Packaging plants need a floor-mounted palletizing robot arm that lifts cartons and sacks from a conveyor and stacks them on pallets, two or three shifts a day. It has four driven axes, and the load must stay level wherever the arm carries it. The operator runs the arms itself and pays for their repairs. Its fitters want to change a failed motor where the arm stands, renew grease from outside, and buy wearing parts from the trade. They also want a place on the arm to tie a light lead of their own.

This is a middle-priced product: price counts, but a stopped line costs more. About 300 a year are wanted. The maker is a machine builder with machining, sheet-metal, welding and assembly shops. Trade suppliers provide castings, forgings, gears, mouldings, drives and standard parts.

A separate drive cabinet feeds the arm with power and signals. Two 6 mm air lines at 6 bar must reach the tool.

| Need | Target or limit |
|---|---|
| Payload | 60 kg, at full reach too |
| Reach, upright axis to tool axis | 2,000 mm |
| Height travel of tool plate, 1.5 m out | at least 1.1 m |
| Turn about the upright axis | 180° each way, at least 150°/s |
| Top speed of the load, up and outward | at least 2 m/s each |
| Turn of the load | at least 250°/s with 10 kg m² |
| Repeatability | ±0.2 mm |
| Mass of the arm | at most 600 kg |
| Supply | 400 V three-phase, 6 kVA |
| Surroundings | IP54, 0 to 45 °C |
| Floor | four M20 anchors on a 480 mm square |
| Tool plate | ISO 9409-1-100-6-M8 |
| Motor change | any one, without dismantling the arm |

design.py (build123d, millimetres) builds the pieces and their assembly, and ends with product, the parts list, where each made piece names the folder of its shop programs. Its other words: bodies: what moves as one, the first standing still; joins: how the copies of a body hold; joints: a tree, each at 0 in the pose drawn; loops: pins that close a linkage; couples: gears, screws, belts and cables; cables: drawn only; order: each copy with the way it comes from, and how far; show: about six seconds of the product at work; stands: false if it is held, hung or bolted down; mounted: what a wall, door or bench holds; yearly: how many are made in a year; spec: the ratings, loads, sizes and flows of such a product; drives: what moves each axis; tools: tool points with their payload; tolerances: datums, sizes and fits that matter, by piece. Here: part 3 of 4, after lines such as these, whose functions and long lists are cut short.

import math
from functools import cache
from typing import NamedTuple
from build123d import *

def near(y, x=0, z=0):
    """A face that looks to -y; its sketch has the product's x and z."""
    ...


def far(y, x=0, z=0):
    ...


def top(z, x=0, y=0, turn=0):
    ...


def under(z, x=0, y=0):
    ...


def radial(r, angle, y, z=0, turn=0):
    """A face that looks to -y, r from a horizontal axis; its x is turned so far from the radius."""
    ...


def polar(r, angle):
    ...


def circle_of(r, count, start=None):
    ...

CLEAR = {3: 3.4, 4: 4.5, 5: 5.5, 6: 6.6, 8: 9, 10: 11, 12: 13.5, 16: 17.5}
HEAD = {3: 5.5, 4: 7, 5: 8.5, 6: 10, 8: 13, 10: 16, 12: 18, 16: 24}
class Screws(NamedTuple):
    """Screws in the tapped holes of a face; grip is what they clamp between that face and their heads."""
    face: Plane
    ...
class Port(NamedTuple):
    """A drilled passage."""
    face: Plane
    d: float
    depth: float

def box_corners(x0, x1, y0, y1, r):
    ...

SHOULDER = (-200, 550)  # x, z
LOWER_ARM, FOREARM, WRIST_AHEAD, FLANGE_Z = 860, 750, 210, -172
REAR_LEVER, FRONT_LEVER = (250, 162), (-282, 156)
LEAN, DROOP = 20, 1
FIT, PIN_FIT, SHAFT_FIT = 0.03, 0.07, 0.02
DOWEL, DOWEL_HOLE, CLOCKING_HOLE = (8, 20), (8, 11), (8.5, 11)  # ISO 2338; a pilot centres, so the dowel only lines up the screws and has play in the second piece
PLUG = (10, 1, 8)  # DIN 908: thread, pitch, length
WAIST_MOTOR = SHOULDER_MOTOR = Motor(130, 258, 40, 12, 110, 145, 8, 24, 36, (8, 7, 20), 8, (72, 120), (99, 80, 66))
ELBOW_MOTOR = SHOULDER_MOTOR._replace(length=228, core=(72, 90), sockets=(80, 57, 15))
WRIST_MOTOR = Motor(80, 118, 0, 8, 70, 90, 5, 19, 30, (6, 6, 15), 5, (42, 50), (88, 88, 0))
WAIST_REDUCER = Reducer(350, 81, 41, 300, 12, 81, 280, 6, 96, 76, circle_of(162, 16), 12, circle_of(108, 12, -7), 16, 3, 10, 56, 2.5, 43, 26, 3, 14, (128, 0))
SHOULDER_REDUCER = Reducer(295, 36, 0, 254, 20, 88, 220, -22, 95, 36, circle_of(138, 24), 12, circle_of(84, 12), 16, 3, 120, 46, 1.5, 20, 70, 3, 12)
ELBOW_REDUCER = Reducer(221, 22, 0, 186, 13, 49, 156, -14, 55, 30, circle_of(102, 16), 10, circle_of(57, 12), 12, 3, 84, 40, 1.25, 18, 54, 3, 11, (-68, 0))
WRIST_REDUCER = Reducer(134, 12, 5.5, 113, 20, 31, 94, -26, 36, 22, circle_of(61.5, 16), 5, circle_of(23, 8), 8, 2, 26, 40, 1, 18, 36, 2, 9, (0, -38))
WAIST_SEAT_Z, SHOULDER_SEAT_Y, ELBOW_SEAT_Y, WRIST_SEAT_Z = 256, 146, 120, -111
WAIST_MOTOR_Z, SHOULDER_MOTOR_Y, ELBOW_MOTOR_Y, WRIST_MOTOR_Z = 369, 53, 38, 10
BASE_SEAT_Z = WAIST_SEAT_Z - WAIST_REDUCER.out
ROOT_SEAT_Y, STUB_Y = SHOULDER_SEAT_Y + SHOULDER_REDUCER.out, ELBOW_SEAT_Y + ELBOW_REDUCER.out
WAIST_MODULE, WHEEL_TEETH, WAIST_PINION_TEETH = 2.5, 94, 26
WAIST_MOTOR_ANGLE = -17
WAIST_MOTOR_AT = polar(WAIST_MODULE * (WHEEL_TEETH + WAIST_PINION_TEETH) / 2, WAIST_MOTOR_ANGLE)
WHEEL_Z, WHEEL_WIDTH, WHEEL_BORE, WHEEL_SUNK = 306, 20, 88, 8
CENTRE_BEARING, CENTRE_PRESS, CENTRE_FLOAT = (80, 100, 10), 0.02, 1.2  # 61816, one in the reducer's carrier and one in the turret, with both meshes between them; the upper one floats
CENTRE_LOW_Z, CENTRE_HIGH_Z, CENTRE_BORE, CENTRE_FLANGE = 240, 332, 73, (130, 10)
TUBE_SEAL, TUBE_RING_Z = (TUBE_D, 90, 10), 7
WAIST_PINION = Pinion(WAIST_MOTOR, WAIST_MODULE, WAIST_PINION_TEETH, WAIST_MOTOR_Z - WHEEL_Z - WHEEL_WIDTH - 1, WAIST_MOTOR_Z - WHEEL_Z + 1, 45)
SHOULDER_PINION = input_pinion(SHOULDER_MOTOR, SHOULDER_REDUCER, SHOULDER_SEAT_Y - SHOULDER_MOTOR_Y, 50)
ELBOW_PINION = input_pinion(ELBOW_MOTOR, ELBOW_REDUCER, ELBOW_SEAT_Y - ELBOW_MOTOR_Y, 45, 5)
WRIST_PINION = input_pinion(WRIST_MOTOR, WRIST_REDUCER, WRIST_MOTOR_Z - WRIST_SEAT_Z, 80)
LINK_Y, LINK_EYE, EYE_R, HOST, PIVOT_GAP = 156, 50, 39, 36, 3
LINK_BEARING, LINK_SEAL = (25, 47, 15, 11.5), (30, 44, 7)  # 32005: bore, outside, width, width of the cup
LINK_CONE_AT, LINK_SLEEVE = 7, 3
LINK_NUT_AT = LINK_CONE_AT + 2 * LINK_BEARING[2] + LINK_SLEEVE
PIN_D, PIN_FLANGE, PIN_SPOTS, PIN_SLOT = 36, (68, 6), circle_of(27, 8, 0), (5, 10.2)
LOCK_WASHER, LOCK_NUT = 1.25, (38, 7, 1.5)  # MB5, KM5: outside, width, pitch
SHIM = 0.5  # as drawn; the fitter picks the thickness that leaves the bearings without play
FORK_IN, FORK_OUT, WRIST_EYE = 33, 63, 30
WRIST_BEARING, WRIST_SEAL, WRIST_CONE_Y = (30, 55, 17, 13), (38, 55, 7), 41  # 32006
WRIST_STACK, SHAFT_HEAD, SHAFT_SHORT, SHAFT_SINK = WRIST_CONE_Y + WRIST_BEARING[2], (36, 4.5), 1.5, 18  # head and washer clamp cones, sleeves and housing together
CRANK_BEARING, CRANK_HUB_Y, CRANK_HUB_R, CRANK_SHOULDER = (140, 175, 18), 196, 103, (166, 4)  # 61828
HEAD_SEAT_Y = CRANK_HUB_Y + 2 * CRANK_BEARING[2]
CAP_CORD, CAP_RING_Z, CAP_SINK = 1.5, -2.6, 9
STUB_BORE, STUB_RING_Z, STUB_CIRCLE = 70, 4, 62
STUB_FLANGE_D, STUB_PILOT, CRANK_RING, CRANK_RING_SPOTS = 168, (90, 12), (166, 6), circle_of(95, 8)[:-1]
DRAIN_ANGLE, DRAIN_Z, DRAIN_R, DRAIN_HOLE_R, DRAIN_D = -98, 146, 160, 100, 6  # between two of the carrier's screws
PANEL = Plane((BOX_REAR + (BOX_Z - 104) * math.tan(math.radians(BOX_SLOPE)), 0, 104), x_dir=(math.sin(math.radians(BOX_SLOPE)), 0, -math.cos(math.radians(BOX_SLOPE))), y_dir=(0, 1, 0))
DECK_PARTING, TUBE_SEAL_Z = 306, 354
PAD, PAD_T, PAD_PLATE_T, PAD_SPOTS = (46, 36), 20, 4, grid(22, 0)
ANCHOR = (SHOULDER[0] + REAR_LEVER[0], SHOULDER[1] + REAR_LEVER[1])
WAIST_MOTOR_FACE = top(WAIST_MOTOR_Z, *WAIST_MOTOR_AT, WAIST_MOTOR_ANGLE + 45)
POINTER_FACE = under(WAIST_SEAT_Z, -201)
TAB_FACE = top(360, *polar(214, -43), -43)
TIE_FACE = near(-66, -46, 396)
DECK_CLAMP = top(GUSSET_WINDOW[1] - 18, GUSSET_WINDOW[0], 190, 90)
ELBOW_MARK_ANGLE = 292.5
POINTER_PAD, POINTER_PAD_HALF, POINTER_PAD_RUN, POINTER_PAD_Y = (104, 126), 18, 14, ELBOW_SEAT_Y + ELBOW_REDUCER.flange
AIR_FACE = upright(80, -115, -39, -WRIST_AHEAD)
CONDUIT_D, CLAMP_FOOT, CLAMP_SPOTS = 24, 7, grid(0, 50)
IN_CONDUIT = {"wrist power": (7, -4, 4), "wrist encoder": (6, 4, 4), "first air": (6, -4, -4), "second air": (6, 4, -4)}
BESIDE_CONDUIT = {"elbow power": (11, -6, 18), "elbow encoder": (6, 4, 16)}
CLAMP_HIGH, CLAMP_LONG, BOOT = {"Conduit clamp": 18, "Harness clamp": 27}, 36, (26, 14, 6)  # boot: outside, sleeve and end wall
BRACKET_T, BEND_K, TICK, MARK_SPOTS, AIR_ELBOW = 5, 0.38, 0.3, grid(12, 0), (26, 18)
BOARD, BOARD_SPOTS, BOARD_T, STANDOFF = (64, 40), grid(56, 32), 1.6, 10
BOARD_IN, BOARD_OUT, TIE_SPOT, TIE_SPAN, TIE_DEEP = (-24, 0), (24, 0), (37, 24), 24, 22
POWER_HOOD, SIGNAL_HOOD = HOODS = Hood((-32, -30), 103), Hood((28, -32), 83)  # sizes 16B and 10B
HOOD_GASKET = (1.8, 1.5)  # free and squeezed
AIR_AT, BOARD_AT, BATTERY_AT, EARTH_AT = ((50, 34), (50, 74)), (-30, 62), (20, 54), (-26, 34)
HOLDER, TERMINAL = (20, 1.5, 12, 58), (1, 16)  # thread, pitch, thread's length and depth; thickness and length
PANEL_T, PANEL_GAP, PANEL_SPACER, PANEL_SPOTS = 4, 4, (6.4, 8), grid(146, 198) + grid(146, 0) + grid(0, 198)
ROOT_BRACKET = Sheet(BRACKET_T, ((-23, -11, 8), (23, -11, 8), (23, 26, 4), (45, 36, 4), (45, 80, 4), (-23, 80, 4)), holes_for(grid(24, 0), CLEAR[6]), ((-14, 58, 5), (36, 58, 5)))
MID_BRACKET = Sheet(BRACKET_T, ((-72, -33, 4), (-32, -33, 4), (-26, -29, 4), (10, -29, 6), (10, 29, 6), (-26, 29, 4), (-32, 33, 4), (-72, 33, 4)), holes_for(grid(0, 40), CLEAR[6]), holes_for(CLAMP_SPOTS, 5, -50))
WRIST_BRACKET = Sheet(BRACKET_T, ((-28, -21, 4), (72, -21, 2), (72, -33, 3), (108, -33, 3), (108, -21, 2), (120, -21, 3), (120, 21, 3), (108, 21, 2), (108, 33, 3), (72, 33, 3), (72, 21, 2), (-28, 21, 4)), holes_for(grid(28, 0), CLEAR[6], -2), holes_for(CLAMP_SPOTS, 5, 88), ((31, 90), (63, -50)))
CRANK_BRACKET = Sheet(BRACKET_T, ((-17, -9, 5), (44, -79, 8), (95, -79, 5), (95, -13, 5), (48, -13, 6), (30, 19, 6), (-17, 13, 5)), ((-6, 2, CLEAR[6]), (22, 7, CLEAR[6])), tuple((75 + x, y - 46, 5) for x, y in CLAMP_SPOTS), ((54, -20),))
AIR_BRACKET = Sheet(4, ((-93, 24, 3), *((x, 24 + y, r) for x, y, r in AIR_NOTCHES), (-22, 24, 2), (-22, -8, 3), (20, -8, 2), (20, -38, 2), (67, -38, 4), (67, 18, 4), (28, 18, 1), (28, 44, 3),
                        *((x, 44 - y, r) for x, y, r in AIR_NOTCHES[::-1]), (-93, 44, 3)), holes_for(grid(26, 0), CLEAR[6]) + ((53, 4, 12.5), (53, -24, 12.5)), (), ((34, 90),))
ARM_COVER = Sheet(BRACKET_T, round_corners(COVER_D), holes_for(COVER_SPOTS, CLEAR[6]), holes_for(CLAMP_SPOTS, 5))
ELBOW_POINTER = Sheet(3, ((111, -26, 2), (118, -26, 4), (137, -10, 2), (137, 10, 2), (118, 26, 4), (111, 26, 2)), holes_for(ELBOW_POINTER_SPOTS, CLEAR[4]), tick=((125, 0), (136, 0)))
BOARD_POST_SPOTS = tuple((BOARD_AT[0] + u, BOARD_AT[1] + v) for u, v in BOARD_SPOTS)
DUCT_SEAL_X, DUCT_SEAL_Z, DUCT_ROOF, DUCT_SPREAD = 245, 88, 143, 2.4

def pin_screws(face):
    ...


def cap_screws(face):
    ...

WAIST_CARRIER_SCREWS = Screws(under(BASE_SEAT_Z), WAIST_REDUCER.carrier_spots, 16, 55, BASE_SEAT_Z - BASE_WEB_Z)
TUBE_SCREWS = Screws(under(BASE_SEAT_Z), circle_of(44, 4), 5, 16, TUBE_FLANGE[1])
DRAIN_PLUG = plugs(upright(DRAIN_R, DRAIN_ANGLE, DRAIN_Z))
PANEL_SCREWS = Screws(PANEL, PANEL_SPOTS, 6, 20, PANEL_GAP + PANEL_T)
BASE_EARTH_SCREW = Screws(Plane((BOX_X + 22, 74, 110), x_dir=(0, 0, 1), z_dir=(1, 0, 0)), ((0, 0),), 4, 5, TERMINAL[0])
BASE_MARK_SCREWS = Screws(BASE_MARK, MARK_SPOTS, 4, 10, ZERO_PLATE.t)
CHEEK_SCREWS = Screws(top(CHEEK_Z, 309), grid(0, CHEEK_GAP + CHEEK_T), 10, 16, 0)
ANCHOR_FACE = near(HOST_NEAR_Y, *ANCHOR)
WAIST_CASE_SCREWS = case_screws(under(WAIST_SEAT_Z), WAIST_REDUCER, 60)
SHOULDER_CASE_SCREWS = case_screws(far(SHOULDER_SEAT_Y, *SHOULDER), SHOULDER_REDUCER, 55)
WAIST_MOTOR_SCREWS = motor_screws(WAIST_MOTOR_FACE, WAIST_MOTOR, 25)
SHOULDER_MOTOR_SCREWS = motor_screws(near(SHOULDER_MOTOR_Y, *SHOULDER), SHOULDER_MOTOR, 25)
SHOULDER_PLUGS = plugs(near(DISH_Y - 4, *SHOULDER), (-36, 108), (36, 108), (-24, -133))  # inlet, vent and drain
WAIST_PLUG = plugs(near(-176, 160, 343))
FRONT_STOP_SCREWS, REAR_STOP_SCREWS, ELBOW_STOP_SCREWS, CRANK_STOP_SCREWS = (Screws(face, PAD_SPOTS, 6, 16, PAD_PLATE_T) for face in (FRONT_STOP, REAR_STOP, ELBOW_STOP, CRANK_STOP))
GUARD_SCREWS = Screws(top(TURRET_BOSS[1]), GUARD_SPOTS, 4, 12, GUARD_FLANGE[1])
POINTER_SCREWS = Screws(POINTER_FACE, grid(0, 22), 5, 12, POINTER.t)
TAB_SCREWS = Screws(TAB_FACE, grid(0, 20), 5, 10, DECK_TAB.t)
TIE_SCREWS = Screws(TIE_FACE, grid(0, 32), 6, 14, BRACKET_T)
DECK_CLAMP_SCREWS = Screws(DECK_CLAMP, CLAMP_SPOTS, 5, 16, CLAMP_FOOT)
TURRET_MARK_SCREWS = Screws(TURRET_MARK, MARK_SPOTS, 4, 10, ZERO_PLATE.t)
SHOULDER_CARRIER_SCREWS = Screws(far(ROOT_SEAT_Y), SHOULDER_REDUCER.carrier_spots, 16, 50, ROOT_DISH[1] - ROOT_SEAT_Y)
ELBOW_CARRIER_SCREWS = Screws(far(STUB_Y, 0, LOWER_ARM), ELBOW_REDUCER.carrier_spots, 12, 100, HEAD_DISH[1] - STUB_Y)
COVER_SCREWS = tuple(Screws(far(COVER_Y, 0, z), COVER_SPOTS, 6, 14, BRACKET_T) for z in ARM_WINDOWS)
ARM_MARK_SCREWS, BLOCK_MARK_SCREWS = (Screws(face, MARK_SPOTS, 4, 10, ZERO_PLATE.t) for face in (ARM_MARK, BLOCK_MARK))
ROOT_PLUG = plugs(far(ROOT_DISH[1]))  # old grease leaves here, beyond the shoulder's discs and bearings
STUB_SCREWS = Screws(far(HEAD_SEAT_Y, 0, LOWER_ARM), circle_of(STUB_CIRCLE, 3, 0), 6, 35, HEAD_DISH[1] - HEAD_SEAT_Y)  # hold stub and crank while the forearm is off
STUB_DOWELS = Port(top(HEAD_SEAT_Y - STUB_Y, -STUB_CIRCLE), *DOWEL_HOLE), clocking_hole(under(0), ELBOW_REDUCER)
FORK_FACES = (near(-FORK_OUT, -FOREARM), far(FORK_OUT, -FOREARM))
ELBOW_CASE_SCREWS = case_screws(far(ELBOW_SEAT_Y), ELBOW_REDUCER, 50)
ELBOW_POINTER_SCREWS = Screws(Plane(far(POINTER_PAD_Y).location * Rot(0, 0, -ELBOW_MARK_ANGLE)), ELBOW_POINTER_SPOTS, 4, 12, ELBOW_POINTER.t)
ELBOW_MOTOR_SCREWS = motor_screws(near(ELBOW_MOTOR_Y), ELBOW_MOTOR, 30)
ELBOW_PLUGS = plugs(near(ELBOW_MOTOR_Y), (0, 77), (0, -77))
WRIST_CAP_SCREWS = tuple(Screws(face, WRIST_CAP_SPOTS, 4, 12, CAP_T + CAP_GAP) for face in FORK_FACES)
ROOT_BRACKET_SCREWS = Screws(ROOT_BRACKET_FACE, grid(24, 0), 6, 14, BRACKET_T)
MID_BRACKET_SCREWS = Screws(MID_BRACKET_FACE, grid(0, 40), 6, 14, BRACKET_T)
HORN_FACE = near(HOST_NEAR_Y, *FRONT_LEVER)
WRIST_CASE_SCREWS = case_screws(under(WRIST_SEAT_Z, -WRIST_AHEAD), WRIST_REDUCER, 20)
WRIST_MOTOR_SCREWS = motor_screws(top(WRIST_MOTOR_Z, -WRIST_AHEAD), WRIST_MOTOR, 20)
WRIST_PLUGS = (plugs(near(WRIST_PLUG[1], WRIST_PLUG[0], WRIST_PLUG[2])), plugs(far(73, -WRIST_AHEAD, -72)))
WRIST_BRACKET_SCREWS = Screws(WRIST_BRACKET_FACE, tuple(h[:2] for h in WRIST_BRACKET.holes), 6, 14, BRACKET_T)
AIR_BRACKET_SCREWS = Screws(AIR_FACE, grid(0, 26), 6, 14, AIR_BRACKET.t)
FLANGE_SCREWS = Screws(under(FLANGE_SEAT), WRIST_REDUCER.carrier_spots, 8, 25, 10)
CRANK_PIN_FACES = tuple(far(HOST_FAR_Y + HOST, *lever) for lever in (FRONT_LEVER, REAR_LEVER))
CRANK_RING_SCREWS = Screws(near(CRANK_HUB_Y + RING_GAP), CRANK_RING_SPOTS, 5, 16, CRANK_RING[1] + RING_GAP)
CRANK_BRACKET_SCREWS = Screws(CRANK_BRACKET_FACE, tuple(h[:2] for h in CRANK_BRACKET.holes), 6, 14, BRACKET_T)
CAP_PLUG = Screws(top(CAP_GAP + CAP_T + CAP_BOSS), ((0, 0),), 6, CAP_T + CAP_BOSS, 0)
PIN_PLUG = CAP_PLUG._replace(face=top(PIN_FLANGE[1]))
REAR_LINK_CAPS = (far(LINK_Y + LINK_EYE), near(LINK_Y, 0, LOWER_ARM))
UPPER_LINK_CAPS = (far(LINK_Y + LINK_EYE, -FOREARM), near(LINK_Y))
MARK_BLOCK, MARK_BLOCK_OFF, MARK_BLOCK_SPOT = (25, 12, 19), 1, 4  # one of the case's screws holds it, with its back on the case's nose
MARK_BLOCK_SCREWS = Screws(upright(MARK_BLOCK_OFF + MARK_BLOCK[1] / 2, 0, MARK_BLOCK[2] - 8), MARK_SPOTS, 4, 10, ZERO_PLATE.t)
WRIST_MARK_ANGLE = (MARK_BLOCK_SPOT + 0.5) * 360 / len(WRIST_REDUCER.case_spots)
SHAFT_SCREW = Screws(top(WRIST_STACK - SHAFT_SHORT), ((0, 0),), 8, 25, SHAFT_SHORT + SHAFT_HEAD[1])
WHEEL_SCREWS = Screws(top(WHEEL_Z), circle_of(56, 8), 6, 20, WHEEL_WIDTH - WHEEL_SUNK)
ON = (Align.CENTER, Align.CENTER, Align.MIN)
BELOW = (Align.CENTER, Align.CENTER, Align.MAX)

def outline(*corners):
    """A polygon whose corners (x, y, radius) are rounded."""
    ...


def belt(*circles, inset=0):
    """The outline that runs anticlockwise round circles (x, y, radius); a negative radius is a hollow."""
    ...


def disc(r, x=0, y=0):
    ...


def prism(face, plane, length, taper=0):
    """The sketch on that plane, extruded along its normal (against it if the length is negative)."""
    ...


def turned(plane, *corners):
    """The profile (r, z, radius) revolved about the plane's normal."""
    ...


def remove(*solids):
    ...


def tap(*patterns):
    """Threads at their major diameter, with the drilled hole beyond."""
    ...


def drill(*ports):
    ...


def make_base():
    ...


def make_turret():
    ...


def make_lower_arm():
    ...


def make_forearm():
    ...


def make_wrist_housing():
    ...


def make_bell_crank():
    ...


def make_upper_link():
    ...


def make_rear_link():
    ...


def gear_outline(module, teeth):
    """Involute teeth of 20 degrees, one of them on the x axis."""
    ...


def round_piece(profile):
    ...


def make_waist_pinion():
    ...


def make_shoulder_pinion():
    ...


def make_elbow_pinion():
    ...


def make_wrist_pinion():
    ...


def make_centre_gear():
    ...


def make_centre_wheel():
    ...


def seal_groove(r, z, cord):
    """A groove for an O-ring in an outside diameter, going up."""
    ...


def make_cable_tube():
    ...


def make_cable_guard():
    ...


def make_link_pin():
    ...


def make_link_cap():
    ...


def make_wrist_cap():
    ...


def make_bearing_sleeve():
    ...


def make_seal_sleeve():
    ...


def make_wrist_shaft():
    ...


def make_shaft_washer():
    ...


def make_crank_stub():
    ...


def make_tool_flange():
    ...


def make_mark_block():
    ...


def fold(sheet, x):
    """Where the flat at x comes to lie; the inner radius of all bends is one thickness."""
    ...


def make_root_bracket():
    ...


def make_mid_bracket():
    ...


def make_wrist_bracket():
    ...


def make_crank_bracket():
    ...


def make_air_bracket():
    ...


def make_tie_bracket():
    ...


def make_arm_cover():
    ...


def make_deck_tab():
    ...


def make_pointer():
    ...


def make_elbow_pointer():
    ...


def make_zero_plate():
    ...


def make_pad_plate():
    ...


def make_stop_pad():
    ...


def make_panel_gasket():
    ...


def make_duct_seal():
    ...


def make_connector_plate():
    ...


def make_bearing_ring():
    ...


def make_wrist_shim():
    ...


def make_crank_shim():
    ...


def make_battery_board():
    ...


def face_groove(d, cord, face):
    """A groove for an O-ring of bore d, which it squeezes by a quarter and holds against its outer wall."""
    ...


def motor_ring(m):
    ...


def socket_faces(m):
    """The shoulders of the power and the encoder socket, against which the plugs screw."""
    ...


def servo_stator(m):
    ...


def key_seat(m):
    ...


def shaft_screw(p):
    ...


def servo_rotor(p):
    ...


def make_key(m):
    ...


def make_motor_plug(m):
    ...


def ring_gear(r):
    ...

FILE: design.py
def reducer_case(r):
    inside, spigot, flange, (start, end, pins) = r.carrier_d / 2 + 0.1, (r.spigot_d - FIT) / 2, r.flange_d / 2, ring_gear(r)
    nose = ((spigot, r.flange), (spigot, r.nose - 1), (spigot - 1, r.nose), (inside, r.nose)) if r.nose > r.flange else ((inside, r.flange),)
    with BuildPart() as case:
        add(round_piece(((inside, -r.spigot), (spigot - 1, -r.spigot), (spigot, 1 - r.spigot), *seal_groove(spigot, -r.spigot / 2, r.cord), (spigot, 0), (flange - 0.5, 0), (flange, 0.5), (flange, r.flange - 0.5), (flange - 0.5, r.flange),
                         *nose, (inside, end), (pins, end), (pins, start), (inside, start))))
        with Locations(top(r.flange)), Locations(*r.case_spots):
            Hole(CLEAR[r.case_screw] / 2, r.flange)
            if r.sunk:
                Hole((HEAD[r.case_screw] + CLEAR[r.case_screw] - r.case_screw) / 2, r.sunk)  # the head has the shank's play
    return case.part


def carrier_mouth(r):
    """Where grease reaches the output face: the bore inside the screws, or the waist's drain."""
    return top(r.out, *polar(DRAIN_HOLE_R, -DRAIN_ANGLE)) if r is WAIST_REDUCER else top(r.out)


def eccentric_profile(r, play=0):
    """The shaft of a spur gear, from the carrier's back."""
    shaft, length = r.carrier_d / 18 + play, 0.42 * (r.out - r.back)
    return (0, -2), (shaft, -2), (shaft, 0.4 * length - play), (shaft + 2, 0.4 * length - play), (shaft + 2, 0.8 * length + play), (shaft, 0.8 * length + play), (shaft, length + play), (0, length + play)


def carrier_holes(r):
    """The tapped holes in the output face."""
    holes = Screws(top(r.out), r.carrier_spots, r.carrier_screw, 1.5 * r.carrier_screw + 3, 0)
    return (holes, TUBE_SCREWS._replace(face=top(r.out))) if r is WAIST_REDUCER else (holes,)


def reducer_carrier(r):
    outside, inside, (start, end, pins) = (r.carrier_d - FIT) / 2, r.bore / 2, ring_gear(r)
    seat, width = CENTRE_BEARING[1] / 2, CENTRE_BEARING[2]
    mouth = ((inside, r.back + width + 1), (seat - 3, r.back + width + 1), (seat - 3, r.back + width), (seat, r.back + width), (seat, r.back)) if r is WAIST_REDUCER else ((inside, r.back),)
    with BuildPart() as carrier:
        add(round_piece((*mouth, (outside, r.back), (outside, start - 0.05), (pins - 0.1, start - 0.05), (pins - 0.1, end + 0.05), (outside, end + 0.05), (outside, r.out - 0.5), (outside - 0.5, r.out), (inside + 0.5, r.out), (inside, r.out - 0.5))))
        face_groove(r.ring, r.cord, carrier_mouth(r))
        drill(Port(carrier_mouth(r), DRAIN_D, r.out - r.back))
        remove(*(turned(top(r.back, x, y), *eccentric_profile(r, 0.05)) for x, y in circle_of(r.crank_circle, r.planets, 0)))
        tap(*carrier_holes(r))
        if r.dowel:
            drill(Port(top(r.out, *r.dowel), *DOWEL_HOLE))
    return carrier.part


def reducer_spur_gear(r):
    with BuildPart() as gear:
        extrude(top(-2) * gear_outline(r.module, r.planet), -r.gear_width)
        add(round_piece(eccentric_profile(r)))
    return gear.part


# ---------------------------------------------------------------- bought: bearings, seals, fittings and screws
def ball_ring(size, outer):
    inside, outside, width = size[0] / 2, size[1] / 2, size[2]
    land, play = (outside - inside) * 0.32, 0.05 * outer
    race = ((inside + land + play, 0.25 * width + play), (inside + 0.6 * land + play, 0.4 * width + play), (inside + 0.6 * land + play, 0.6 * width - play), (inside + land + play, 0.75 * width - play))
    if outer:
        return round_piece(((outside, 0, 0.6), (outside, width, 0.6), (outside - land, width), (outside - land, width - 1), (inside + land + play, width - 1), *race[::-1], (inside + land + play, 1), (outside - land, 1), (outside - land, 0)))
    return round_piece(((inside, 0, 0.6), (inside + land, 0), *race, (inside + land, width), (inside, width, 0.6)))


def taper_ring(size, cup):
    """The cone of a tapered roller bearing with its rollers, large end at z = 0, or its cup."""
    inside, outside, width, cup_width = size[0] / 2, size[1] / 2, *size[2:]
    large, small = outside - 1.6, outside - 4.6
    if cup:
        return round_piece(((large + 0.05, width - cup_width), (outside, width - cup_width), (outside, width, 0.6), (small + 0.05, width)))
    return round_piece(((inside, 0, 0.6), (inside + 5, 0), (inside + 5, 1), (outside - 4, 1), (outside - 4, width - cup_width + 0.5), (large - 3 * 0.5 / cup_width, width - cup_width + 0.5), (small + 3 / cup_width, width - 1), (inside + 3, width - 1), (inside + 3, width), (inside, width)))


def lip_seal(size):
    """As sold: its lip is under the shaft's size, its rubber coat over the bore's."""
    inside, outside, width = size[0] / 2 - 0.2, size[1] / 2 + 0.1, size[2]
    return round_piece(((inside + 1, 0), (outside, 0), (outside, width), (outside - 1.5, width), (outside - 1.5, 1.5), (inside + 2, 1.5), (inside + 2, width - 1), (inside, width - 1), (inside, width - 2.5)))


def o_ring(d, cord):
    with BuildPart() as ring:
        Torus((d + cord) / 2, cord / 2)
    return ring.part


def make_lock_nut():
    with BuildPart() as nut:
        add(round_piece(((LINK_BEARING[0] / 2, 0), (16, 0), (LOCK_NUT[0] / 2, 1.7), (LOCK_NUT[0] / 2, LOCK_NUT[1]), (LINK_BEARING[0] / 2, LOCK_NUT[1]))))
        with PolarLocations(LOCK_NUT[0] / 2, 4):
            Box(4, 5, 2 * LOCK_NUT[1] + 2, mode=Mode.SUBTRACT)
    return nut.part


def make_tab_washer():
    with BuildPart() as washer:
        with BuildSketch():
            Circle(16)
            with PolarLocations(18, 13):
                Rectangle(5.8, 4)
            Circle(LINK_BEARING[0] / 2 + 0.1, mode=Mode.SUBTRACT)
            with Locations((PIN_SLOT[1] + 3.4, 0)):
                Rectangle(4, PIN_SLOT[0] - 0.8)
        extrude(amount=LOCK_WASHER)
    return washer.part


def socket_head(profile, across, deep):
    with BuildPart() as screw:
        add(round_piece(profile))
        with BuildSketch(top(max(corner[1] for corner in profile))):
            RegularPolygon(across / 2, 6, major_radius=False)
        extrude(amount=-deep, mode=Mode.SUBTRACT)
    return screw.part


@cache
def cap_screw(d, length):
    r, head, tip = d / 2, HEAD[d] / 2, min(0.6, 0.12 * d)
    return socket_head(((0, -length), (r - tip, -length), (r, tip - length), (r, 0), (head, 0), (head, 0.9 * d), (head - 0.09 * d, d), (0, d)), {3: 2.5, 4: 3, 5: 4, 6: 5, 8: 6, 10: 8, 12: 10, 16: 14}[d], 0.55 * d)


def countersunk_screw(d, length):
    return socket_head(((0, -length), (d / 2 - 0.4, -length), (d / 2, 0.4 - length), (d / 2, -0.62 * d), (1.12 * d, 0), (0, 0)), 0.625 * d, 0.375 * d)


def button_screw(d, length):
    return socket_head(((0, -length), (d / 2 - 0.6, -length), (d / 2, 0.6 - length), (d / 2, 0), (0.875 * d, 0), (0.875 * d, 0.1 * d), (0.62 * d, 0.55 * d, 0.5 * d), (0, 0.55 * d)), 0.6 * d, 0.3 * d)


def make_dowel():
    r, length = DOWEL[0] / 2, DOWEL[1]
    return round_piece(((0, 0), (0.8 * r, 0), (r, 0.2 * r), (r, length - 0.2 * r), (0.8 * r, length), (0, length)))


def grease_plug(d, length):
    return socket_head(((0, -length), (d / 2, -length), (d / 2, 0), (d / 2 + 2, 0), (d / 2 + 2, 3), (0, 3)), d / 2, 0.5 * d)


def clamp_axis(high):
    """The bundle's section in the middle of a clamp."""
    return Plane((0, 0, high), x_dir=(0, -1, 0), z_dir=(1, 0, 0))


def make_conduit_clamp(high, leads=()):
    with BuildPart() as clamp:
        with BuildSketch():
            RectangleRounded(CLAMP_LONG, 62, 4)
            with Locations(*CLAMP_SPOTS):
                Circle(CLEAR[5] / 2, mode=Mode.SUBTRACT)
        extrude(amount=CLAMP_FOOT)
        ribs = [c for x in (-13, 9) for c in ((16, x), (17.8, x), (17.8, x + 4), (16, x + 4))]
        axis, half = clamp_axis(high), CLAMP_LONG / 2
        add(turned(axis, (0, -half), (16, -half), *ribs, (16, half), (0, half)))
        if leads:
            Box(CLAMP_LONG, 30, high - 6, align=ON)
        remove(*(prism(disc(d / 2 + 0.1, x, y), axis.offset(-half), CLAMP_LONG) for d, x, y in ((CONDUIT_D, 0, 0), *leads)))
    return clamp.part


def make_conduit_boot():
    """The conduit ends at z = 0, and its leads go on through the end wall."""
    outside, sleeve, wall = BOOT
    with BuildPart() as boot:
        add(turned(Plane.XY, (CONDUIT_D / 2, -sleeve), (outside / 2, -sleeve), (outside / 2, wall, 2), (0, wall), (0, 0), (CONDUIT_D / 2, 0)))
        remove(*(prism(disc(d / 2, x, y), top(0), wall) for d, x, y in IN_CONDUIT.values()))
    return boot.part


def make_cable_tie():
    loop = lambda out: outline(*box_corners(-TIE_SPAN / 2 + 0.6 - out, TIE_SPAN / 2 - 0.6 + out, -TIE_DEEP - out, BRACKET_T + out, 0.1 + out))
    with BuildPart() as tie:
        with BuildSketch(Plane.XZ):
            add(loop(1.2))
            with Locations((0, BRACKET_T + 3)):
                Rectangle(7, 5)
            add(loop(0), mode=Mode.SUBTRACT)
        extrude(amount=1.8, both=True)
    return tie.part


def make_connector(hood):
    x, y = (size / 2 for size in hood.hole)
    round_hole = lambda out, r: outline(*box_corners(-x - out, x + out, -y - out, y + out, r))
    with BuildPart() as housing:
        with BuildSketch():
            RectangleRounded(*hood.flange, 4)
            with Locations(*hood.spots):
                Circle(CLEAR[4] / 2, mode=Mode.SUBTRACT)
        extrude(amount=4)
        extrude(round_hole(3.5, 5), 28)
        extrude(round_hole(-0.5, 2), -18)
        extrude(top(28) * round_hole(0.5, 3), -12, mode=Mode.SUBTRACT)
    return housing.part


def make_connector_gasket(hood):
    with BuildPart() as gasket:
        with BuildSketch():
            RectangleRounded(*hood.flange, 4)
            RectangleRounded(*hood.hole, 2, mode=Mode.SUBTRACT)
            with Locations(*hood.spots):
                Circle(CLEAR[4] / 2, mode=Mode.SUBTRACT)
        extrude(amount=HOOD_GASKET[0])
    return gasket.part


def make_air_elbow():
    with BuildPart() as elbow:
        Cylinder(6, 14, align=BELOW)
        with BuildSketch():
            RegularPolygon(8.5, 6, major_radius=False)
        extrude(amount=6)
        add(turned(Plane.XY, (0, 6), (7, 6), (7, AIR_ELBOW[0] + 7, 5), (0, AIR_ELBOW[0] + 7)))
        add(prism(disc(6.5), Plane((0, 0, AIR_ELBOW[0]), z_dir=(1, 0, 0)), AIR_ELBOW[1]))
    return elbow.part


def thin_nut(d, across, high):
    with BuildPart() as nut:
        with BuildSketch():
            RegularPolygon(across / 2, 6, major_radius=False)
            Circle(d / 2, mode=Mode.SUBTRACT)
        extrude(amount=high)
    return nut.part


def make_standoff():
    with BuildPart() as standoff:
        with BuildSketch():
            RegularPolygon(2.75, 6, major_radius=False)
        extrude(amount=STANDOFF)
        Cylinder(1.5, PANEL_T, align=BELOW)
        drill(Port(top(STANDOFF), 3, 6))
    return standoff.part


def make_battery():
    """The holder's flange lies on z = 0, with the screw cap above it."""
    r, _, thread, deep = HOLDER[0] / 2, *HOLDER[1:]
    return round_piece(((0, -deep), (r - 1, -deep), (r - 1, -thread), (r, -thread), (r, 0), (r + 3, 0), (r + 3, 3), (r + 1.5, 3), (r + 1.5, 13, 1.5), (0, 13)))


def make_earth_terminal():
    thick, length = TERMINAL
    with BuildPart() as terminal:
        with BuildSketch():
            add(belt((0, 0, 4.5), (length - 4, 0, 2)))
            Circle(2.15, mode=Mode.SUBTRACT)
        extrude(amount=thick)
        add(prism(disc(2.5, 0, 2.6), Plane.YZ.offset(length), -8))
    return terminal.part


# ---------------------------------------------------------------- where the links stand
ELBOW = (SHOULDER[0] + polar(LOWER_ARM, 90 - LEAN)[0], SHOULDER[1] + polar(LOWER_ARM, 90 - LEAN)[1])
WRIST = (ELBOW[0] - polar(FOREARM, DROOP)[0], ELBOW[1] - polar(FOREARM, DROOP)[1])
CRANK_FRONT = (ELBOW[0] + FRONT_LEVER[0], ELBOW[1] + FRONT_LEVER[1])


def stand(point, turn=0):
    return Pos(point[0], 0, point[1]) * Rot(0, turn, 0)


FRAME = {"base": Location(), "turret": Location(), "lower arm": stand(SHOULDER, LEAN), "forearm": stand(ELBOW, -DROOP), "wrist": stand(WRIST), "flange": stand(WRIST) * Pos(-WRIST_AHEAD, 0, FLANGE_Z),
         "crank": stand(ELBOW), "rear link": stand(ANCHOR, LEAN), "upper link": stand(CRANK_FRONT, -DROOP)}
FLIP, UP, NEAR, FAR = Rot(180, 0, 0), (0, 0, 1), (0, -1, 0), (0, 1, 0)


def on(body, face):
    return FRAME[body] * face.location


def point(place, x=0, y=0, z=0):
    return [round(v, 3) for v in (place * Pos(x, y, z)).position]


def way(place, x=0, y=0, z=1):
    return [round(v, 6) for v in (place * Pos(x, y, z)).position - place.position]


# ---------------------------------------------------------------- the order of assembly, with the place and the body of every copy
PLACES, BODIES, SCREW_SIZES, JOINS, GEAR_JOINTS, COUPLES = {}, {body: [] for body in FRAME}, {}, [], [], []
benches = [[]]


def place(name, body, *places):
    known = PLACES.setdefault(name, [])
    copies = [f"{name}-{len(known) + k + 1}" for k in range(len(places))]
    known.extend(places)
    BODIES.setdefault(body, []).extend(copies)
    return copies


def put(copies, source=None, travel=0):
    benches[-1].append({"put": copies, **({"from": list(source), "travel": travel} if source else {})})
    return copies


def open_group():
    benches.append([])


def close_group(name, source, travel):
    steps = benches.pop()
    benches[-1].append({"group": name, "steps": steps})
    put([f"@{name}"], source, travel)


def fasten(name, body, screws, frame=None):
    frame = frame or FRAME[body]
    SCREW_SIZES[name] = screws.d, screws.length
    return put(place(name, body, *(frame * head for head in screws.heads())), way(frame * screws.face.location), screws.length + 2)


def lay(name, body, at, travel=30):
    """A piece that is laid on a face."""
    return put(place(name, body, at), way(at), travel)[0]


def hinge(name, parent, at, moves=None, **more):
    return {"name": name, "type": "hinge", "on": parent, "moves": moves or name, "at": point(at), "axis": way(at), **more}


def fit_dowel(body, holder, face):
    """Half of it stands out of that face."""
    JOINS.append([lay("Dowel", body, face * Pos(0, 0, -DOWEL[1] / 2), DOWEL[1]), holder, "press"])


def fit_mark(body, screws, frame=None):
    lay("Zero plate", body, (frame or FRAME[body]) * screws.face.location, 10)
    fasten("Mark screw", body, screws, frame)


def build_reducer(axis, r, case_body, case_at, carrier_body, at, sense):
    """The reducer with its O-rings. Sense: 1 if the joint turns the case forward about the reducer's z against the carrier."""
    unit = place(f"{axis} reducer case", case_body, case_at) + place(f"{axis} reducer carrier", carrier_body, at)
    for k in range(r.planets):
        gear_at, body = at * Rot(0, 0, k * 360 / r.planets) * Pos(r.crank_circle, 0, r.back) * Rot(0, 0, 180 + (k * 360 / r.planets * r.sun - 180) / r.planet), f"{axis.lower()} spur gear {k + 1}"
        unit += place(f"{axis} spur gear", body, gear_at)
        GEAR_JOINTS.append(hinge(body, carrier_body, gear_at))
        COUPLES.append({"follows": body, "drive": AXIS_JOINT[axis], "ratio": sense * r.pins, "between": [unit[-1], unit[0 if case_body == MOVED[axis] else 1]], "unit": True})
    open_group()
    put(unit)
    put(place(f"{axis} case O-ring", case_body, at * Pos(0, 0, -r.spigot / 2)), way(at, z=-1), 30)
    put(place(f"{axis} carrier O-ring", carrier_body, at * carrier_mouth(r).offset(-0.375 * r.cord).location), way(at), 10)
    if r.dowel:
        fit_dowel(carrier_body, unit[1], at * Pos(*r.dowel, r.out))
    close_group(f"{axis.lower()} reducer", way(at), 120)


def build_motor(axis, p, body, at, rotor_at, screws, screw_name=None):
    """The motor with its key, pinion and O-ring, and its plugs."""
    m, size, rotor = p.motor, "Large" if p.motor.cap else "Small", f"{axis.lower()} rotor"
    open_group()
    put(place(f"{axis} motor", body, at) + place(f"{axis} motor rotor", rotor, rotor_at))
    lay(f"{size} key", rotor, rotor_at * key_seat(m).location, 10)
    lay(f"{axis} pinion", rotor, rotor_at, 40)
    fasten(f"{axis} pinion screw", rotor, shaft_screw(p), rotor_at)
    put(place(f"{size} motor O-ring", body, at * Pos(0, 0, -0.375 * motor_ring(m)[1])), way(at), 110)
    close_group(f"{axis.lower()} motor", way(at, z=-1), 160)
    fasten(screw_name or f"{size} motor screw", body, screws)
    for face in socket_faces(m):
        lay(f"{size} motor plug", body, at * face.location, 12)
    GEAR_JOINTS.append(hinge(rotor, body, rotor_at))


def load_eye(link, cap_face, host):
    """Bearings, sleeve and seal go into a link's eye; the cones belong to the pin's body."""
    cap_at = on(link, cap_face)
    mouth = cap_at * Pos(0, 0, -LINK_EYE)
    first, second = mouth * Pos(0, 0, LINK_CONE_AT), mouth * Pos(0, 0, LINK_NUT_AT) * FLIP
    put(place("Link bearing cone", host, first) + place("Link bearing cup", link, first), way(cap_at), 50)
    put(place("Bearing sleeve", link, first * Pos(0, 0, LINK_BEARING[2])), way(cap_at), 35)
    put(place("Link bearing cone", host, second) + place("Link bearing cup", link, second), way(cap_at), 35)
    seal = put(place("Link seal", link, mouth), way(cap_at, z=-1), 12)
    JOINS.append([*seal, f"{link.capitalize()}-1", "press"])


def pin_eye(link, cap_face, host, flange_face):
    pin_at, cap_at = on(host, flange_face), on(link, cap_face)
    lay("Link pin", host, pin_at, 95)
    fasten("Pin screw", host, pin_screws(flange_face))
    lay("Cap plug", host, pin_at * PIN_PLUG.face.location, 8)
    washer_at = pin_at * Pos(0, 0, -HOST - PIVOT_GAP - LINK_NUT_AT) * FLIP
    lay("Tab washer", host, washer_at, 14)
    lay("Lock nut", host, washer_at * Pos(0, 0, LOCK_WASHER), 14)
    close_cap("Link cap", "Link cap O-ring", link, cap_at)
    fasten("Link cap screw", link, cap_screws(cap_face))


def close_cap(cap, ring, body, at):
    open_group()
    copy = put(place(cap, body, at))[0]
    put(place(ring, body, at * Pos(0, 0, CAP_RING_Z)), way(at, z=-1), 16)
    close_group(copy.lower(), way(at), 18)


def fit_pad(body, screws):
    at = on(body, screws.face)
    open_group()
    plate = put(place("Pad plate", body, at))[0]
    JOINS.append([lay("Stop pad", body, at * Pos(0, 0, PAD_PLATE_T), 5), plate, "glue"])
    close_group(plate.lower(), way(at), 10)
    fasten("Pad screw", body, screws)


CLAMPS = {}


def fit_clamp(key, body, at, screw="Clamp screw", length=12):
    name = "Conduit clamp" if key in ("Mid bracket", "Wrist bracket") else "Harness clamp"
    lay(name, body, at, 10)
    fasten(screw, body, Screws(top(0), CLAMP_SPOTS, 5, length, CLAMP_FOOT), at)
    CLAMPS[key] = body, at * clamp_axis(CLAMP_HIGH[name]).location


def clamp_face(sheet, turn=0):
    (x0, y0, _), (x1, y1, _) = sheet.tapped
    return fold(sheet, x0) * Pos((x0 + x1) / 2, (y0 + y1) / 2, sheet.t) * Rot(0, 0, turn)


def fit_air_elbow(body, at, wall):
    lay("Air elbow", body, at, 18)
    lay("Air elbow nut", body, at * Pos(0, 0, -wall) * FLIP, 14)


AXIS_JOINT = {"Waist": "waist", "Shoulder": "shoulder", "Elbow": "elbow", "Wrist": "flange"}
MOVED = {"Waist": "turret", "Shoulder": "lower arm", "Elbow": "forearm", "Wrist": "flange"}
WAIST_AT, SHOULDER_AT, ELBOW_AT, WRIST_AT = on("turret", under(WAIST_SEAT_Z)), on("turret", SHOULDER_CASE_SCREWS.face), on("forearm", ELBOW_CASE_SCREWS.face), on("wrist", WRIST_CASE_SCREWS.face)

# Waist
put(place("Base", "base", FRAME["base"]))
open_group()
put(place("Turret", "turret", FRAME["turret"]))
JOINS.append([lay("Tube seal", "turret", Pos(0, 0, TUBE_SEAL_Z) * FLIP, 110), "Turret-1", "press"])
open_group()
put(place("Centre gear", "centre gear", Location()))
lay("Centre wheel", "centre gear", Pos(0, 0, WHEEL_Z), 45)
fasten("Wheel screw", "centre gear", WHEEL_SCREWS, Location())
for z, holder, source in ((CENTRE_LOW_Z, "base", (0, 0, -1)), (CENTRE_HIGH_Z, "turret", UP)):
    inner, outer = put(place("Centre bearing inner", "centre gear", Pos(0, 0, z)) + place("Centre bearing outer", holder, Pos(0, 0, z)), source, 20)
    JOINS.append([inner, "Centre gear-1", "press"])
close_group("centre gear", (0, 0, -1), 110)
build_reducer("Waist", WAIST_REDUCER, "turret", WAIST_AT, "base", WAIST_AT, -1)
fasten("Waist case screw", "turret", WAIST_CASE_SCREWS)
open_group()
put(place("Cable tube", "base", Pos(0, 0, BASE_SEAT_Z)))
put(place("Tube O-ring", "base", Pos(0, 0, BASE_SEAT_Z + TUBE_RING_Z)), UP, 205)
close_group("cable tube", (0, 0, -1), 210)
fasten("Tube screw", "base", TUBE_SCREWS)
put(place("Cable guard", "turret", on("turret", GUARD_SCREWS.face)))
benches[-1][-1]["path"] = [[0, 0, 20], [300, 0, 0]]
fasten("Guard screw", "turret", GUARD_SCREWS)
close_group("turret", UP, 60)
fasten("Waist carrier screw", "base", WAIST_CARRIER_SCREWS)  # from below, with the base on an open stand
WAIST_MOTOR_PLACE = WAIST_MOTOR_FACE.location * Rot(0, 180, 0)
mesh_turn = WAIST_MOTOR_ANGLE * (1 + WHEEL_TEETH / WAIST_PINION_TEETH) + 180 - 180 / WAIST_PINION_TEETH
build_motor("Waist", WAIST_PINION, "turret", WAIST_MOTOR_PLACE, Pos(*WAIST_MOTOR_AT, WAIST_MOTOR_Z) * Rot(0, 0, mesh_turn) * FLIP, WAIST_MOTOR_SCREWS)

# Shoulder
fit_pad("turret", FRONT_STOP_SCREWS)
fit_pad("turret", REAR_STOP_SCREWS)
fit_mark("turret", TURRET_MARK_SCREWS)
build_reducer("Shoulder", SHOULDER_REDUCER, "turret", SHOULDER_AT, "lower arm", on("lower arm", far(SHOULDER_SEAT_Y)), 1)
fasten("Shoulder case screw", "turret", SHOULDER_CASE_SCREWS)
put(place("Lower arm", "lower arm", FRAME["lower arm"]), FAR, 130)
fasten("Shoulder carrier screw", "lower arm", SHOULDER_CARRIER_SCREWS)
SHOULDER_MOTOR_PLACE = on("turret", far(SHOULDER_MOTOR_Y, *SHOULDER))
build_motor("Shoulder", SHOULDER_PINION, "turret", SHOULDER_MOTOR_PLACE, on("lower arm", far(SHOULDER_MOTOR_Y)), SHOULDER_MOTOR_SCREWS)

# Elbow and bell crank
fit_pad("lower arm", ELBOW_STOP_SCREWS)
fit_mark("lower arm", BLOCK_MARK_SCREWS)
fit_mark("lower arm", ARM_MARK_SCREWS)
open_group()
put(place("Bell crank", "crank", FRAME["crank"]))
fit_pad("crank", CRANK_STOP_SCREWS)
for k in (1, 0):
    bearing_at = on("crank", far(CRANK_HUB_Y + k * CRANK_BEARING[2]))
    put(place("Crank bearing inner", "lower arm", bearing_at) + place("Crank bearing outer", "crank", bearing_at), NEAR, 50)
lay("Bearing ring", "crank", on("crank", near(CRANK_HUB_Y)))
fasten("Ring screw", "crank", CRANK_RING_SCREWS)
open_group()
STUB_AT = on("lower arm", ELBOW_CARRIER_SCREWS.face)
put(place("Crank stub", "lower arm", STUB_AT))
lay("Crank shim", "lower arm", STUB_AT * Pos(0, 0, CRANK_HUB_Y - SHIM - STUB_Y), 50)
put(place("Stub O-ring", "lower arm", STUB_AT * Pos(0, 0, HEAD_SEAT_Y - STUB_Y + STUB_RING_Z)), FAR, 12)
fit_dowel("lower arm", "Crank stub-1", STUB_AT * STUB_DOWELS[0].face.location)
close_group("crank stub", NEAR, 75)
close_group("crank", NEAR, 120)
fasten("Stub screw", "lower arm", STUB_SCREWS)
open_group()
put(place("Forearm", "forearm", FRAME["forearm"]))
for face in FORK_FACES:  # pressed home against a plate that is laid in the fork
    JOINS.append([lay("Wrist seal", "forearm", on("forearm", face.offset(FORK_IN - FORK_OUT)), 35), "Forearm-1", "press"])
build_reducer("Elbow", ELBOW_REDUCER, "forearm", ELBOW_AT, "lower arm", on("lower arm", far(ELBOW_SEAT_Y, 0, LOWER_ARM)), -1)
fasten("Elbow case screw", "forearm", ELBOW_CASE_SCREWS)
put(place("Elbow pointer", "forearm", on("forearm", radial(0, ELBOW_MARK_ANGLE, POINTER_PAD_Y + ELBOW_POINTER.t))), FAR, 40)
fasten("Elbow pointer screw", "forearm", ELBOW_POINTER_SCREWS)
close_group("forearm", NEAR, 80)
fasten("Elbow carrier screw", "lower arm", ELBOW_CARRIER_SCREWS)
ELBOW_MOTOR_PLACE = on("forearm", far(ELBOW_MOTOR_Y)) * Rot(0, 0, 90)
build_motor("Elbow", ELBOW_PINION, "forearm", ELBOW_MOTOR_PLACE, on("lower arm", far(ELBOW_MOTOR_Y, 0, LOWER_ARM)), ELBOW_MOTOR_SCREWS, "Elbow motor screw")

# Wrist
open_group()
put(place("Wrist housing", "wrist", FRAME["wrist"]))
build_reducer("Wrist", WRIST_REDUCER, "wrist", WRIST_AT, "flange", WRIST_AT, 1)
spots = WRIST_CASE_SCREWS.spots
fasten("Wrist case screw", "wrist", WRIST_CASE_SCREWS._replace(spots=spots[:MARK_BLOCK_SPOT] + spots[MARK_BLOCK_SPOT + 1:]))
x, y = spots[MARK_BLOCK_SPOT]
MARK_BLOCK_AT = WRIST_AT * Pos(x, y, WRIST_REDUCER.flange) * Rot(0, 0, WRIST_MARK_ANGLE)
lay("Mark block", "wrist", MARK_BLOCK_AT)
fasten("Mark block screw", "wrist", WRIST_CASE_SCREWS._replace(spots=((x, y),), length=45, grip=WRIST_REDUCER.flange + MARK_BLOCK[2]))
fit_mark("wrist", MARK_BLOCK_SCREWS, MARK_BLOCK_AT)
put(place("Tool flange", "flange", FRAME["flange"]), (0, 0, -1), 20)
fasten("Flange screw", "flange", FLANGE_SCREWS)
WRIST_MOTOR_PLACE = on("wrist", under(WRIST_MOTOR_Z, -WRIST_AHEAD))
build_motor("Wrist", WRIST_PINION, "wrist", WRIST_MOTOR_PLACE, WRIST_MOTOR_PLACE, WRIST_MOTOR_SCREWS)
close_group("wrist", (-1, 0, 0), 130)
for face in FORK_FACES:
    outward = on("forearm", face.offset(-FORK_OUT))
    bearing_at = outward * Pos(0, 0, WRIST_CONE_Y)
    put(place("Seal sleeve", "wrist", bearing_at * FLIP), way(outward), 40)
    put(place("Wrist bearing cone", "wrist", bearing_at) + place("Wrist bearing cup", "forearm", bearing_at), way(outward), 30)
SHAFT_AT = on("wrist", far(0))
put(place("Wrist shaft", "wrist", SHAFT_AT), NEAR, 130)
lay("Shaft washer", "wrist", SHAFT_AT * Pos(0, 0, WRIST_STACK), 10)
fasten("Shaft screw", "wrist", SHAFT_SCREW, SHAFT_AT)
for screws in WRIST_CAP_SCREWS:
    lay("Wrist shim", "forearm", on("forearm", screws.face), 10)
    close_cap("Wrist cap", "Wrist cap O-ring", "forearm", on("forearm", screws.face))
    fasten("Wrist cap screw", "forearm", screws)
    lay("Cap plug", "forearm", on("forearm", screws.face) * CAP_PLUG.face.location, 8)

# Levelling links
for link, caps, hosts, source in (("rear link", REAR_LINK_CAPS, (("turret", ANCHOR_FACE), ("crank", CRANK_PIN_FACES[1])), (1, 0, 0)), ("upper link", UPPER_LINK_CAPS, (("wrist", HORN_FACE), ("crank", CRANK_PIN_FACES[0])), UP)):
    open_group()
    put(place(link.capitalize(), link, FRAME[link]))
    for cap_face, (host, _) in zip(caps, hosts):
        load_eye(link, cap_face, host)
    close_group(link, source, 150)
    for cap_face, (host, flange_face) in zip(caps, hosts):
        pin_eye(link, cap_face, host, flange_face)

# Plugs, marks, covers and brackets
TIE_AT = on("turret", TIE_FACE) * Pos(*TIE_SPOT)
for body, screws in (("base", DRAIN_PLUG), ("turret", WAIST_PLUG), ("turret", SHOULDER_PLUGS), ("lower arm", ROOT_PLUG), ("forearm", ELBOW_PLUGS), ("wrist", WRIST_PLUGS[0]), ("wrist", WRIST_PLUGS[1])):
    fasten("Grease plug", body, screws)
put(place("Pointer", "turret", on("turret", POINTER_FACE)), (-1, 0, 0), 50)
fasten("Pointer screw", "turret", POINTER_SCREWS)
fit_mark("base", BASE_MARK_SCREWS)
fasten("Blanking screw", "base", CHEEK_SCREWS)
lay("Deck tab", "turret", on("turret", TAB_FACE))
fasten("Tab screw", "turret", TAB_SCREWS)
lay("Tie bracket", "turret", on("turret", TIE_FACE), 15)
fasten("Bracket screw", "turret", TIE_SCREWS)
JOINS.append([*put(place("Cable tie", "turret", TIE_AT)), "Tie bracket-1", "linked"])  # strapped through two eyes and round the leads of waist and shoulder
benches[-1][-1]["in_place"] = "tied"
fit_clamp("deck", "turret", on("turret", DECK_CLAMP), "Deck clamp screw", DECK_CLAMP_SCREWS.length)
for k, screws in enumerate(COVER_SCREWS):
    cover_at = on("lower arm", screws.face) * Rot(0, 0, -90)
    lay("Arm cover", "lower arm", cover_at)
    fasten("Bracket screw", "lower arm", screws)
    fit_clamp(f"arm {k + 1}", "lower arm", cover_at * clamp_face(ARM_COVER))
for name, body, sheet, screws, turn in (("Crank bracket", "crank", CRANK_BRACKET, CRANK_BRACKET_SCREWS, 0), ("Root bracket", "forearm", ROOT_BRACKET, ROOT_BRACKET_SCREWS, -90),
                                        ("Mid bracket", "forearm", MID_BRACKET, MID_BRACKET_SCREWS, 180), ("Wrist bracket", "wrist", WRIST_BRACKET, WRIST_BRACKET_SCREWS, 180)):
    lay(name, body, on(body, screws.face))
    fasten("Bracket screw", body, screws)
    fit_clamp(name, body, on(body, screws.face) * clamp_face(sheet, turn))
AIR_BRACKET_AT = on("wrist", AIR_FACE) * Rot(0, 0, 90)
WRIST_AIR = [AIR_BRACKET_AT * fold(AIR_BRACKET, x) * Pos(x, y, 0) * FLIP * Rot(0, 0, turn) for (x, y, _), turn in zip(AIR_BRACKET.holes[2:4], (35, 70))]
open_group()
put(place("Air bracket", "wrist", AIR_BRACKET_AT))
for at in WRIST_AIR:
    fit_air_elbow("wrist", at, AIR_BRACKET.t)
close_group("air bracket", way(AIR_BRACKET_AT, -1, 0, 2), 60)
fasten("Bracket screw", "wrist", AIR_BRACKET_SCREWS)
CONDUIT_START, CONDUIT_END = CLAMPS["deck"][1] * Pos(0, 0, -CLAMP_LONG / 2 - BOOT[1] - 3), on("wrist", Plane((-160, -67, 24), x_dir=(0.75, -0.2, 0.65), z_dir=(-0.66, -0.25, 0.7)))
lay("Conduit boot", "turret", CONDUIT_START * Rot(0, 0, -90) * FLIP, 20)
lay("Conduit boot", "wrist", CONDUIT_END, 20)

PLATE_AT = PANEL.offset(PANEL_GAP).location
PLATE_OUT = PLATE_AT * Pos(0, 0, PANEL_T)
inside = lambda x, y, z=0: PLATE_AT * Pos(x, y, -z) * FLIP
BOARD_PLACE = inside(*BOARD_AT, STANDOFF)
BASE_AIR = [inside(x, y) * Rot(0, 0, 180) for x, y in AIR_AT]
TERMINALS = (inside(*EARTH_AT), BASE_EARTH_SCREW.face.location)
JOINS.append([*put(place("Duct seal", "base", Plane.YZ.offset(DUCT_SEAL_X).location)), "Base-1", "press"])  # slit to each hole and laid round the leads
benches[-1][-1]["path"] = [[100, 0, 0], [0, 0, 18], [120, 0, 0]]
lay("Earth terminal", "base", TERMINALS[1], 120)
fasten("Earth screw", "base", BASE_EARTH_SCREW)
lay("Panel gasket", "base", PANEL.location)
put(place("Panel spacer", "base", *(PANEL.location * Pos(x, y) for x, y in PANEL_SPOTS)), way(PLATE_AT), 10)
open_group()
put(place("Connector plate", "base", PLATE_AT))
put(place("Standoff", "base", *(inside(x, y) for x, y in BOARD_POST_SPOTS)), way(PLATE_AT, z=-1), 8)
lay("Battery board", "base", BOARD_PLACE)
fasten("Board screw", "base", Screws(top(0), BOARD_SPOTS, 3, 6, BOARD_T), BOARD_PLACE)
lay("Battery", "base", PLATE_OUT * Pos(*BATTERY_AT), HOLDER[3] + 4)
lay("Battery nut", "base", inside(*BATTERY_AT), HOLDER[3])
lay("Earth terminal", "base", TERMINALS[0])
fasten("Earth screw", "base", BASE_EARTH_SCREW._replace(face=top(0)), TERMINALS[0])
for name, gasket, hood in (("Power connector", "Long connector gasket", POWER_HOOD), ("Signal connector", "Connector gasket", SIGNAL_HOOD)):
    lay(gasket, "base", PLATE_OUT * Pos(*hood.at))
    lay(name, "base", PLATE_OUT * Pos(*hood.at, HOOD_GASKET[1]))
    fasten("Connector screw", "base", Screws(top(0), hood.spots, 4, 10, 4 + HOOD_GASKET[1]), PLATE_OUT * Pos(*hood.at))
for at in BASE_AIR:
    fit_air_elbow("base", at, PANEL_T)
close_group("connector plate", way(PLATE_AT), 70)
fasten("Panel screw", "base", PANEL_SCREWS)

def copies(name, piece):
    return [at * piece for at in PLACES[name]]


def rings(name):
    return copies(name, o_ring(*O_RINGS[name]))


def cap_screws_of(name):
    return copies(name, cap_screw(*SCREW_SIZES[name]))


REDUCERS = {"Waist": WAIST_REDUCER, "Shoulder": SHOULDER_REDUCER, "Elbow": ELBOW_REDUCER, "Wrist": WRIST_REDUCER}
O_RINGS = {**{f"{axis} case O-ring": (r.spigot_d - 2 * r.cord + 1, r.cord) for axis, r in REDUCERS.items()}, **{f"{axis} carrier O-ring": (r.ring, r.cord) for axis, r in REDUCERS.items()},
           "Large motor O-ring": motor_ring(WAIST_MOTOR), "Small motor O-ring": motor_ring(WRIST_MOTOR), "Tube O-ring": (WAIST_REDUCER.bore - 3, 2), "Stub O-ring": (STUB_PILOT[0] - 2.5, CAP_CORD),
           "Link cap O-ring": (LINK_BEARING[1] - 2.5, CAP_CORD), "Wrist cap O-ring": (WRIST_BEARING[1] - 2.5, CAP_CORD)}

if __name__ == "__main__":
    assembly = Compound(children=[
        *copies("Base", make_base()),  # Base
        *copies("Turret", make_turret()),  # Turret
        *copies("Lower arm", make_lower_arm()),  # Lower arm
        *copies("Forearm", make_forearm()),  # Forearm
        *copies("Wrist housing", make_wrist_housing()),  # Wrist housing
        *copies("Bell crank", make_bell_crank()),  # Bell crank
        *copies("Rear link", make_rear_link()),  # Rear link
        *copies("Upper link", make_upper_link()),  # Upper link
        *copies("Tool flange", make_tool_flange()),  # Tool flange
        *copies("Centre gear", make_centre_gear()),  # Centre gear
        *copies("Centre wheel", make_centre_wheel()),  # Centre wheel
        *copies("Waist pinion", make_waist_pinion()),  # Waist pinion
        *copies("Shoulder pinion", make_shoulder_pinion()),  # Shoulder pinion
        *copies("Elbow pinion", make_elbow_pinion()),  # Elbow pinion
        *copies("Wrist pinion", make_wrist_pinion()),  # Wrist pinion
        *copies("Cable tube", make_cable_tube()),  # Cable tube
        *copies("Cable guard", make_cable_guard()),  # Cable guard
        *copies("Crank stub", make_crank_stub()),  # Crank stub
        *copies("Bearing ring", make_bearing_ring()),  # Bearing ring
        *copies("Link pin", make_link_pin()),  # Link pin
        *copies("Bearing sleeve", make_bearing_sleeve()),  # Bearing sleeve
        *copies("Link cap", make_link_cap()),  # Link cap
        *copies("Wrist shaft", make_wrist_shaft()),  # Wrist shaft
        *copies("Shaft washer", make_shaft_washer()),  # Shaft washer
        *copies("Seal sleeve", make_seal_sleeve()),  # Seal sleeve
        *copies("Wrist cap", make_wrist_cap()),  # Wrist cap
        *copies("Wrist shim", make_wrist_shim()),  # Wrist shim
        *copies("Crank shim", make_crank_shim()),  # Crank shim
        *copies("Mark block", make_mark_block()),  # Mark block
        *copies("Zero plate", make_zero_plate()),  # Zero plate
        *copies("Pointer", make_pointer()),  # Pointer
        *copies("Elbow pointer", make_elbow_pointer()),  # Elbow pointer
        *copies("Pad plate", make_pad_plate()),  # Pad plate
        *copies("Stop pad", make_stop_pad()),  # Stop pad
        *copies("Deck tab", make_deck_tab()),  # Deck tab
        *copies("Tie bracket", make_tie_bracket()),  # Tie bracket
        *copies("Arm cover", make_arm_cover()),  # Arm cover
        *copies("Crank bracket", make_crank_bracket()),  # Crank bracket
        *copies("Root bracket", make_root_bracket()),  # Root bracket
        *copies("Mid bracket", make_mid_bracket()),  # Mid bracket
        *copies("Wrist bracket", make_wrist_bracket()),  # Wrist bracket
        *copies("Air bracket", make_air_bracket()),  # Air bracket
        *copies("Panel gasket", make_panel_gasket()),  # Panel gasket
        *copies("Duct seal", make_duct_seal()),  # Duct seal
        *copies("Connector plate", make_connector_plate()),  # Connector plate
        *copies("Battery board", make_battery_board()),  # Battery board
        *copies("Waist motor", servo_stator(WAIST_MOTOR)),  # Waist motor
        *copies("Waist motor rotor", servo_rotor(WAIST_PINION)),  # Waist motor rotor
        *copies("Waist reducer case", reducer_case(WAIST_REDUCER)),  # Waist reducer case
        *copies("Waist reducer carrier", reducer_carrier(WAIST_REDUCER)),  # Waist reducer carrier
        *copies("Waist spur gear", reducer_spur_gear(WAIST_REDUCER)),  # Waist spur gear
        *copies("Shoulder motor", servo_stator(SHOULDER_MOTOR)),  # Shoulder motor
        *copies("Shoulder motor rotor", servo_rotor(SHOULDER_PINION)),  # Shoulder motor rotor
        *copies("Shoulder reducer case", reducer_case(SHOULDER_REDUCER)),  # Shoulder reducer case
        *copies("Shoulder reducer carrier", reducer_carrier(SHOULDER_REDUCER)),  # Shoulder reducer carrier
        *copies("Shoulder spur gear", reducer_spur_gear(SHOULDER_REDUCER)),  # Shoulder spur gear
        *copies("Elbow motor", servo_stator(ELBOW_MOTOR)),  # Elbow motor
        *copies("Elbow motor rotor", servo_rotor(ELBOW_PINION)),  # Elbow motor rotor
        *copies("Elbow reducer case", reducer_case(ELBOW_REDUCER)),  # Elbow reducer case
        *copies("Elbow reducer carrier", reducer_carrier(ELBOW_REDUCER)),  # Elbow reducer carrier
        *copies("Elbow spur gear", reducer_spur_gear(ELBOW_REDUCER)),  # Elbow spur gear
        *copies("Wrist motor", servo_stator(WRIST_MOTOR)),  # Wrist motor
        *copies("Wrist motor rotor", servo_rotor(WRIST_PINION)),  # Wrist motor rotor
        *copies("Wrist reducer case", reducer_case(WRIST_REDUCER)),  # Wrist reducer case
        *copies("Wrist reducer carrier", reducer_carrier(WRIST_REDUCER)),  # Wrist reducer carrier
        *copies("Wrist spur gear", reducer_spur_gear(WRIST_REDUCER)),  # Wrist spur gear
        *copies("Large key", make_key(WAIST_MOTOR)),  # Large key
        *copies("Large motor plug", make_motor_plug(WAIST_MOTOR)),  # Large motor plug
        *copies("Small key", make_key(WRIST_MOTOR)),  # Small key
        *copies("Small motor plug", make_motor_plug(WRIST_MOTOR)),  # Small motor plug
        *copies("Centre bearing inner", ball_ring(CENTRE_BEARING, False)),  # Centre bearing inner
        *copies("Centre bearing outer", ball_ring(CENTRE_BEARING, True)),  # Centre bearing outer
        *copies("Crank bearing inner", ball_ring(CRANK_BEARING, False)),  # Crank bearing inner
        *copies("Crank bearing outer", ball_ring(CRANK_BEARING, True)),  # Crank bearing outer
        *copies("Link bearing cone", taper_ring(LINK_BEARING, False)),  # Link bearing cone
        *copies("Link bearing cup", taper_ring(LINK_BEARING, True)),  # Link bearing cup
        *copies("Wrist bearing cone", taper_ring(WRIST_BEARING, False)),  # Wrist bearing cone
        *copies("Wrist bearing cup", taper_ring(WRIST_BEARING, True)),  # Wrist bearing cup
        *copies("Tube seal", lip_seal(TUBE_SEAL)),  # Tube seal
        *copies("Link seal", lip_seal(LINK_SEAL)),  # Link seal
        *copies("Wrist seal", lip_seal(WRIST_SEAL)),  # Wrist seal
        *copies("Lock nut", make_lock_nut()),  # Lock nut
        *copies("Tab washer", make_tab_washer()),  # Tab washer
        *copies("Grease plug", grease_plug(PLUG[0], PLUG[2])),  # Grease plug
        *copies("Cap plug", grease_plug(CAP_PLUG.d, CAP_PLUG.length)),  # Cap plug
        *copies("Conduit clamp", make_conduit_clamp(CLAMP_HIGH["Conduit clamp"])),  # Conduit clamp
        *copies("Harness clamp", make_conduit_clamp(CLAMP_HIGH["Harness clamp"], BESIDE_CONDUIT.values())),  # Harness clamp
        *copies("Conduit boot", make_conduit_boot()),  # Conduit boot
        *copies("Cable tie", make_cable_tie()),  # Cable tie
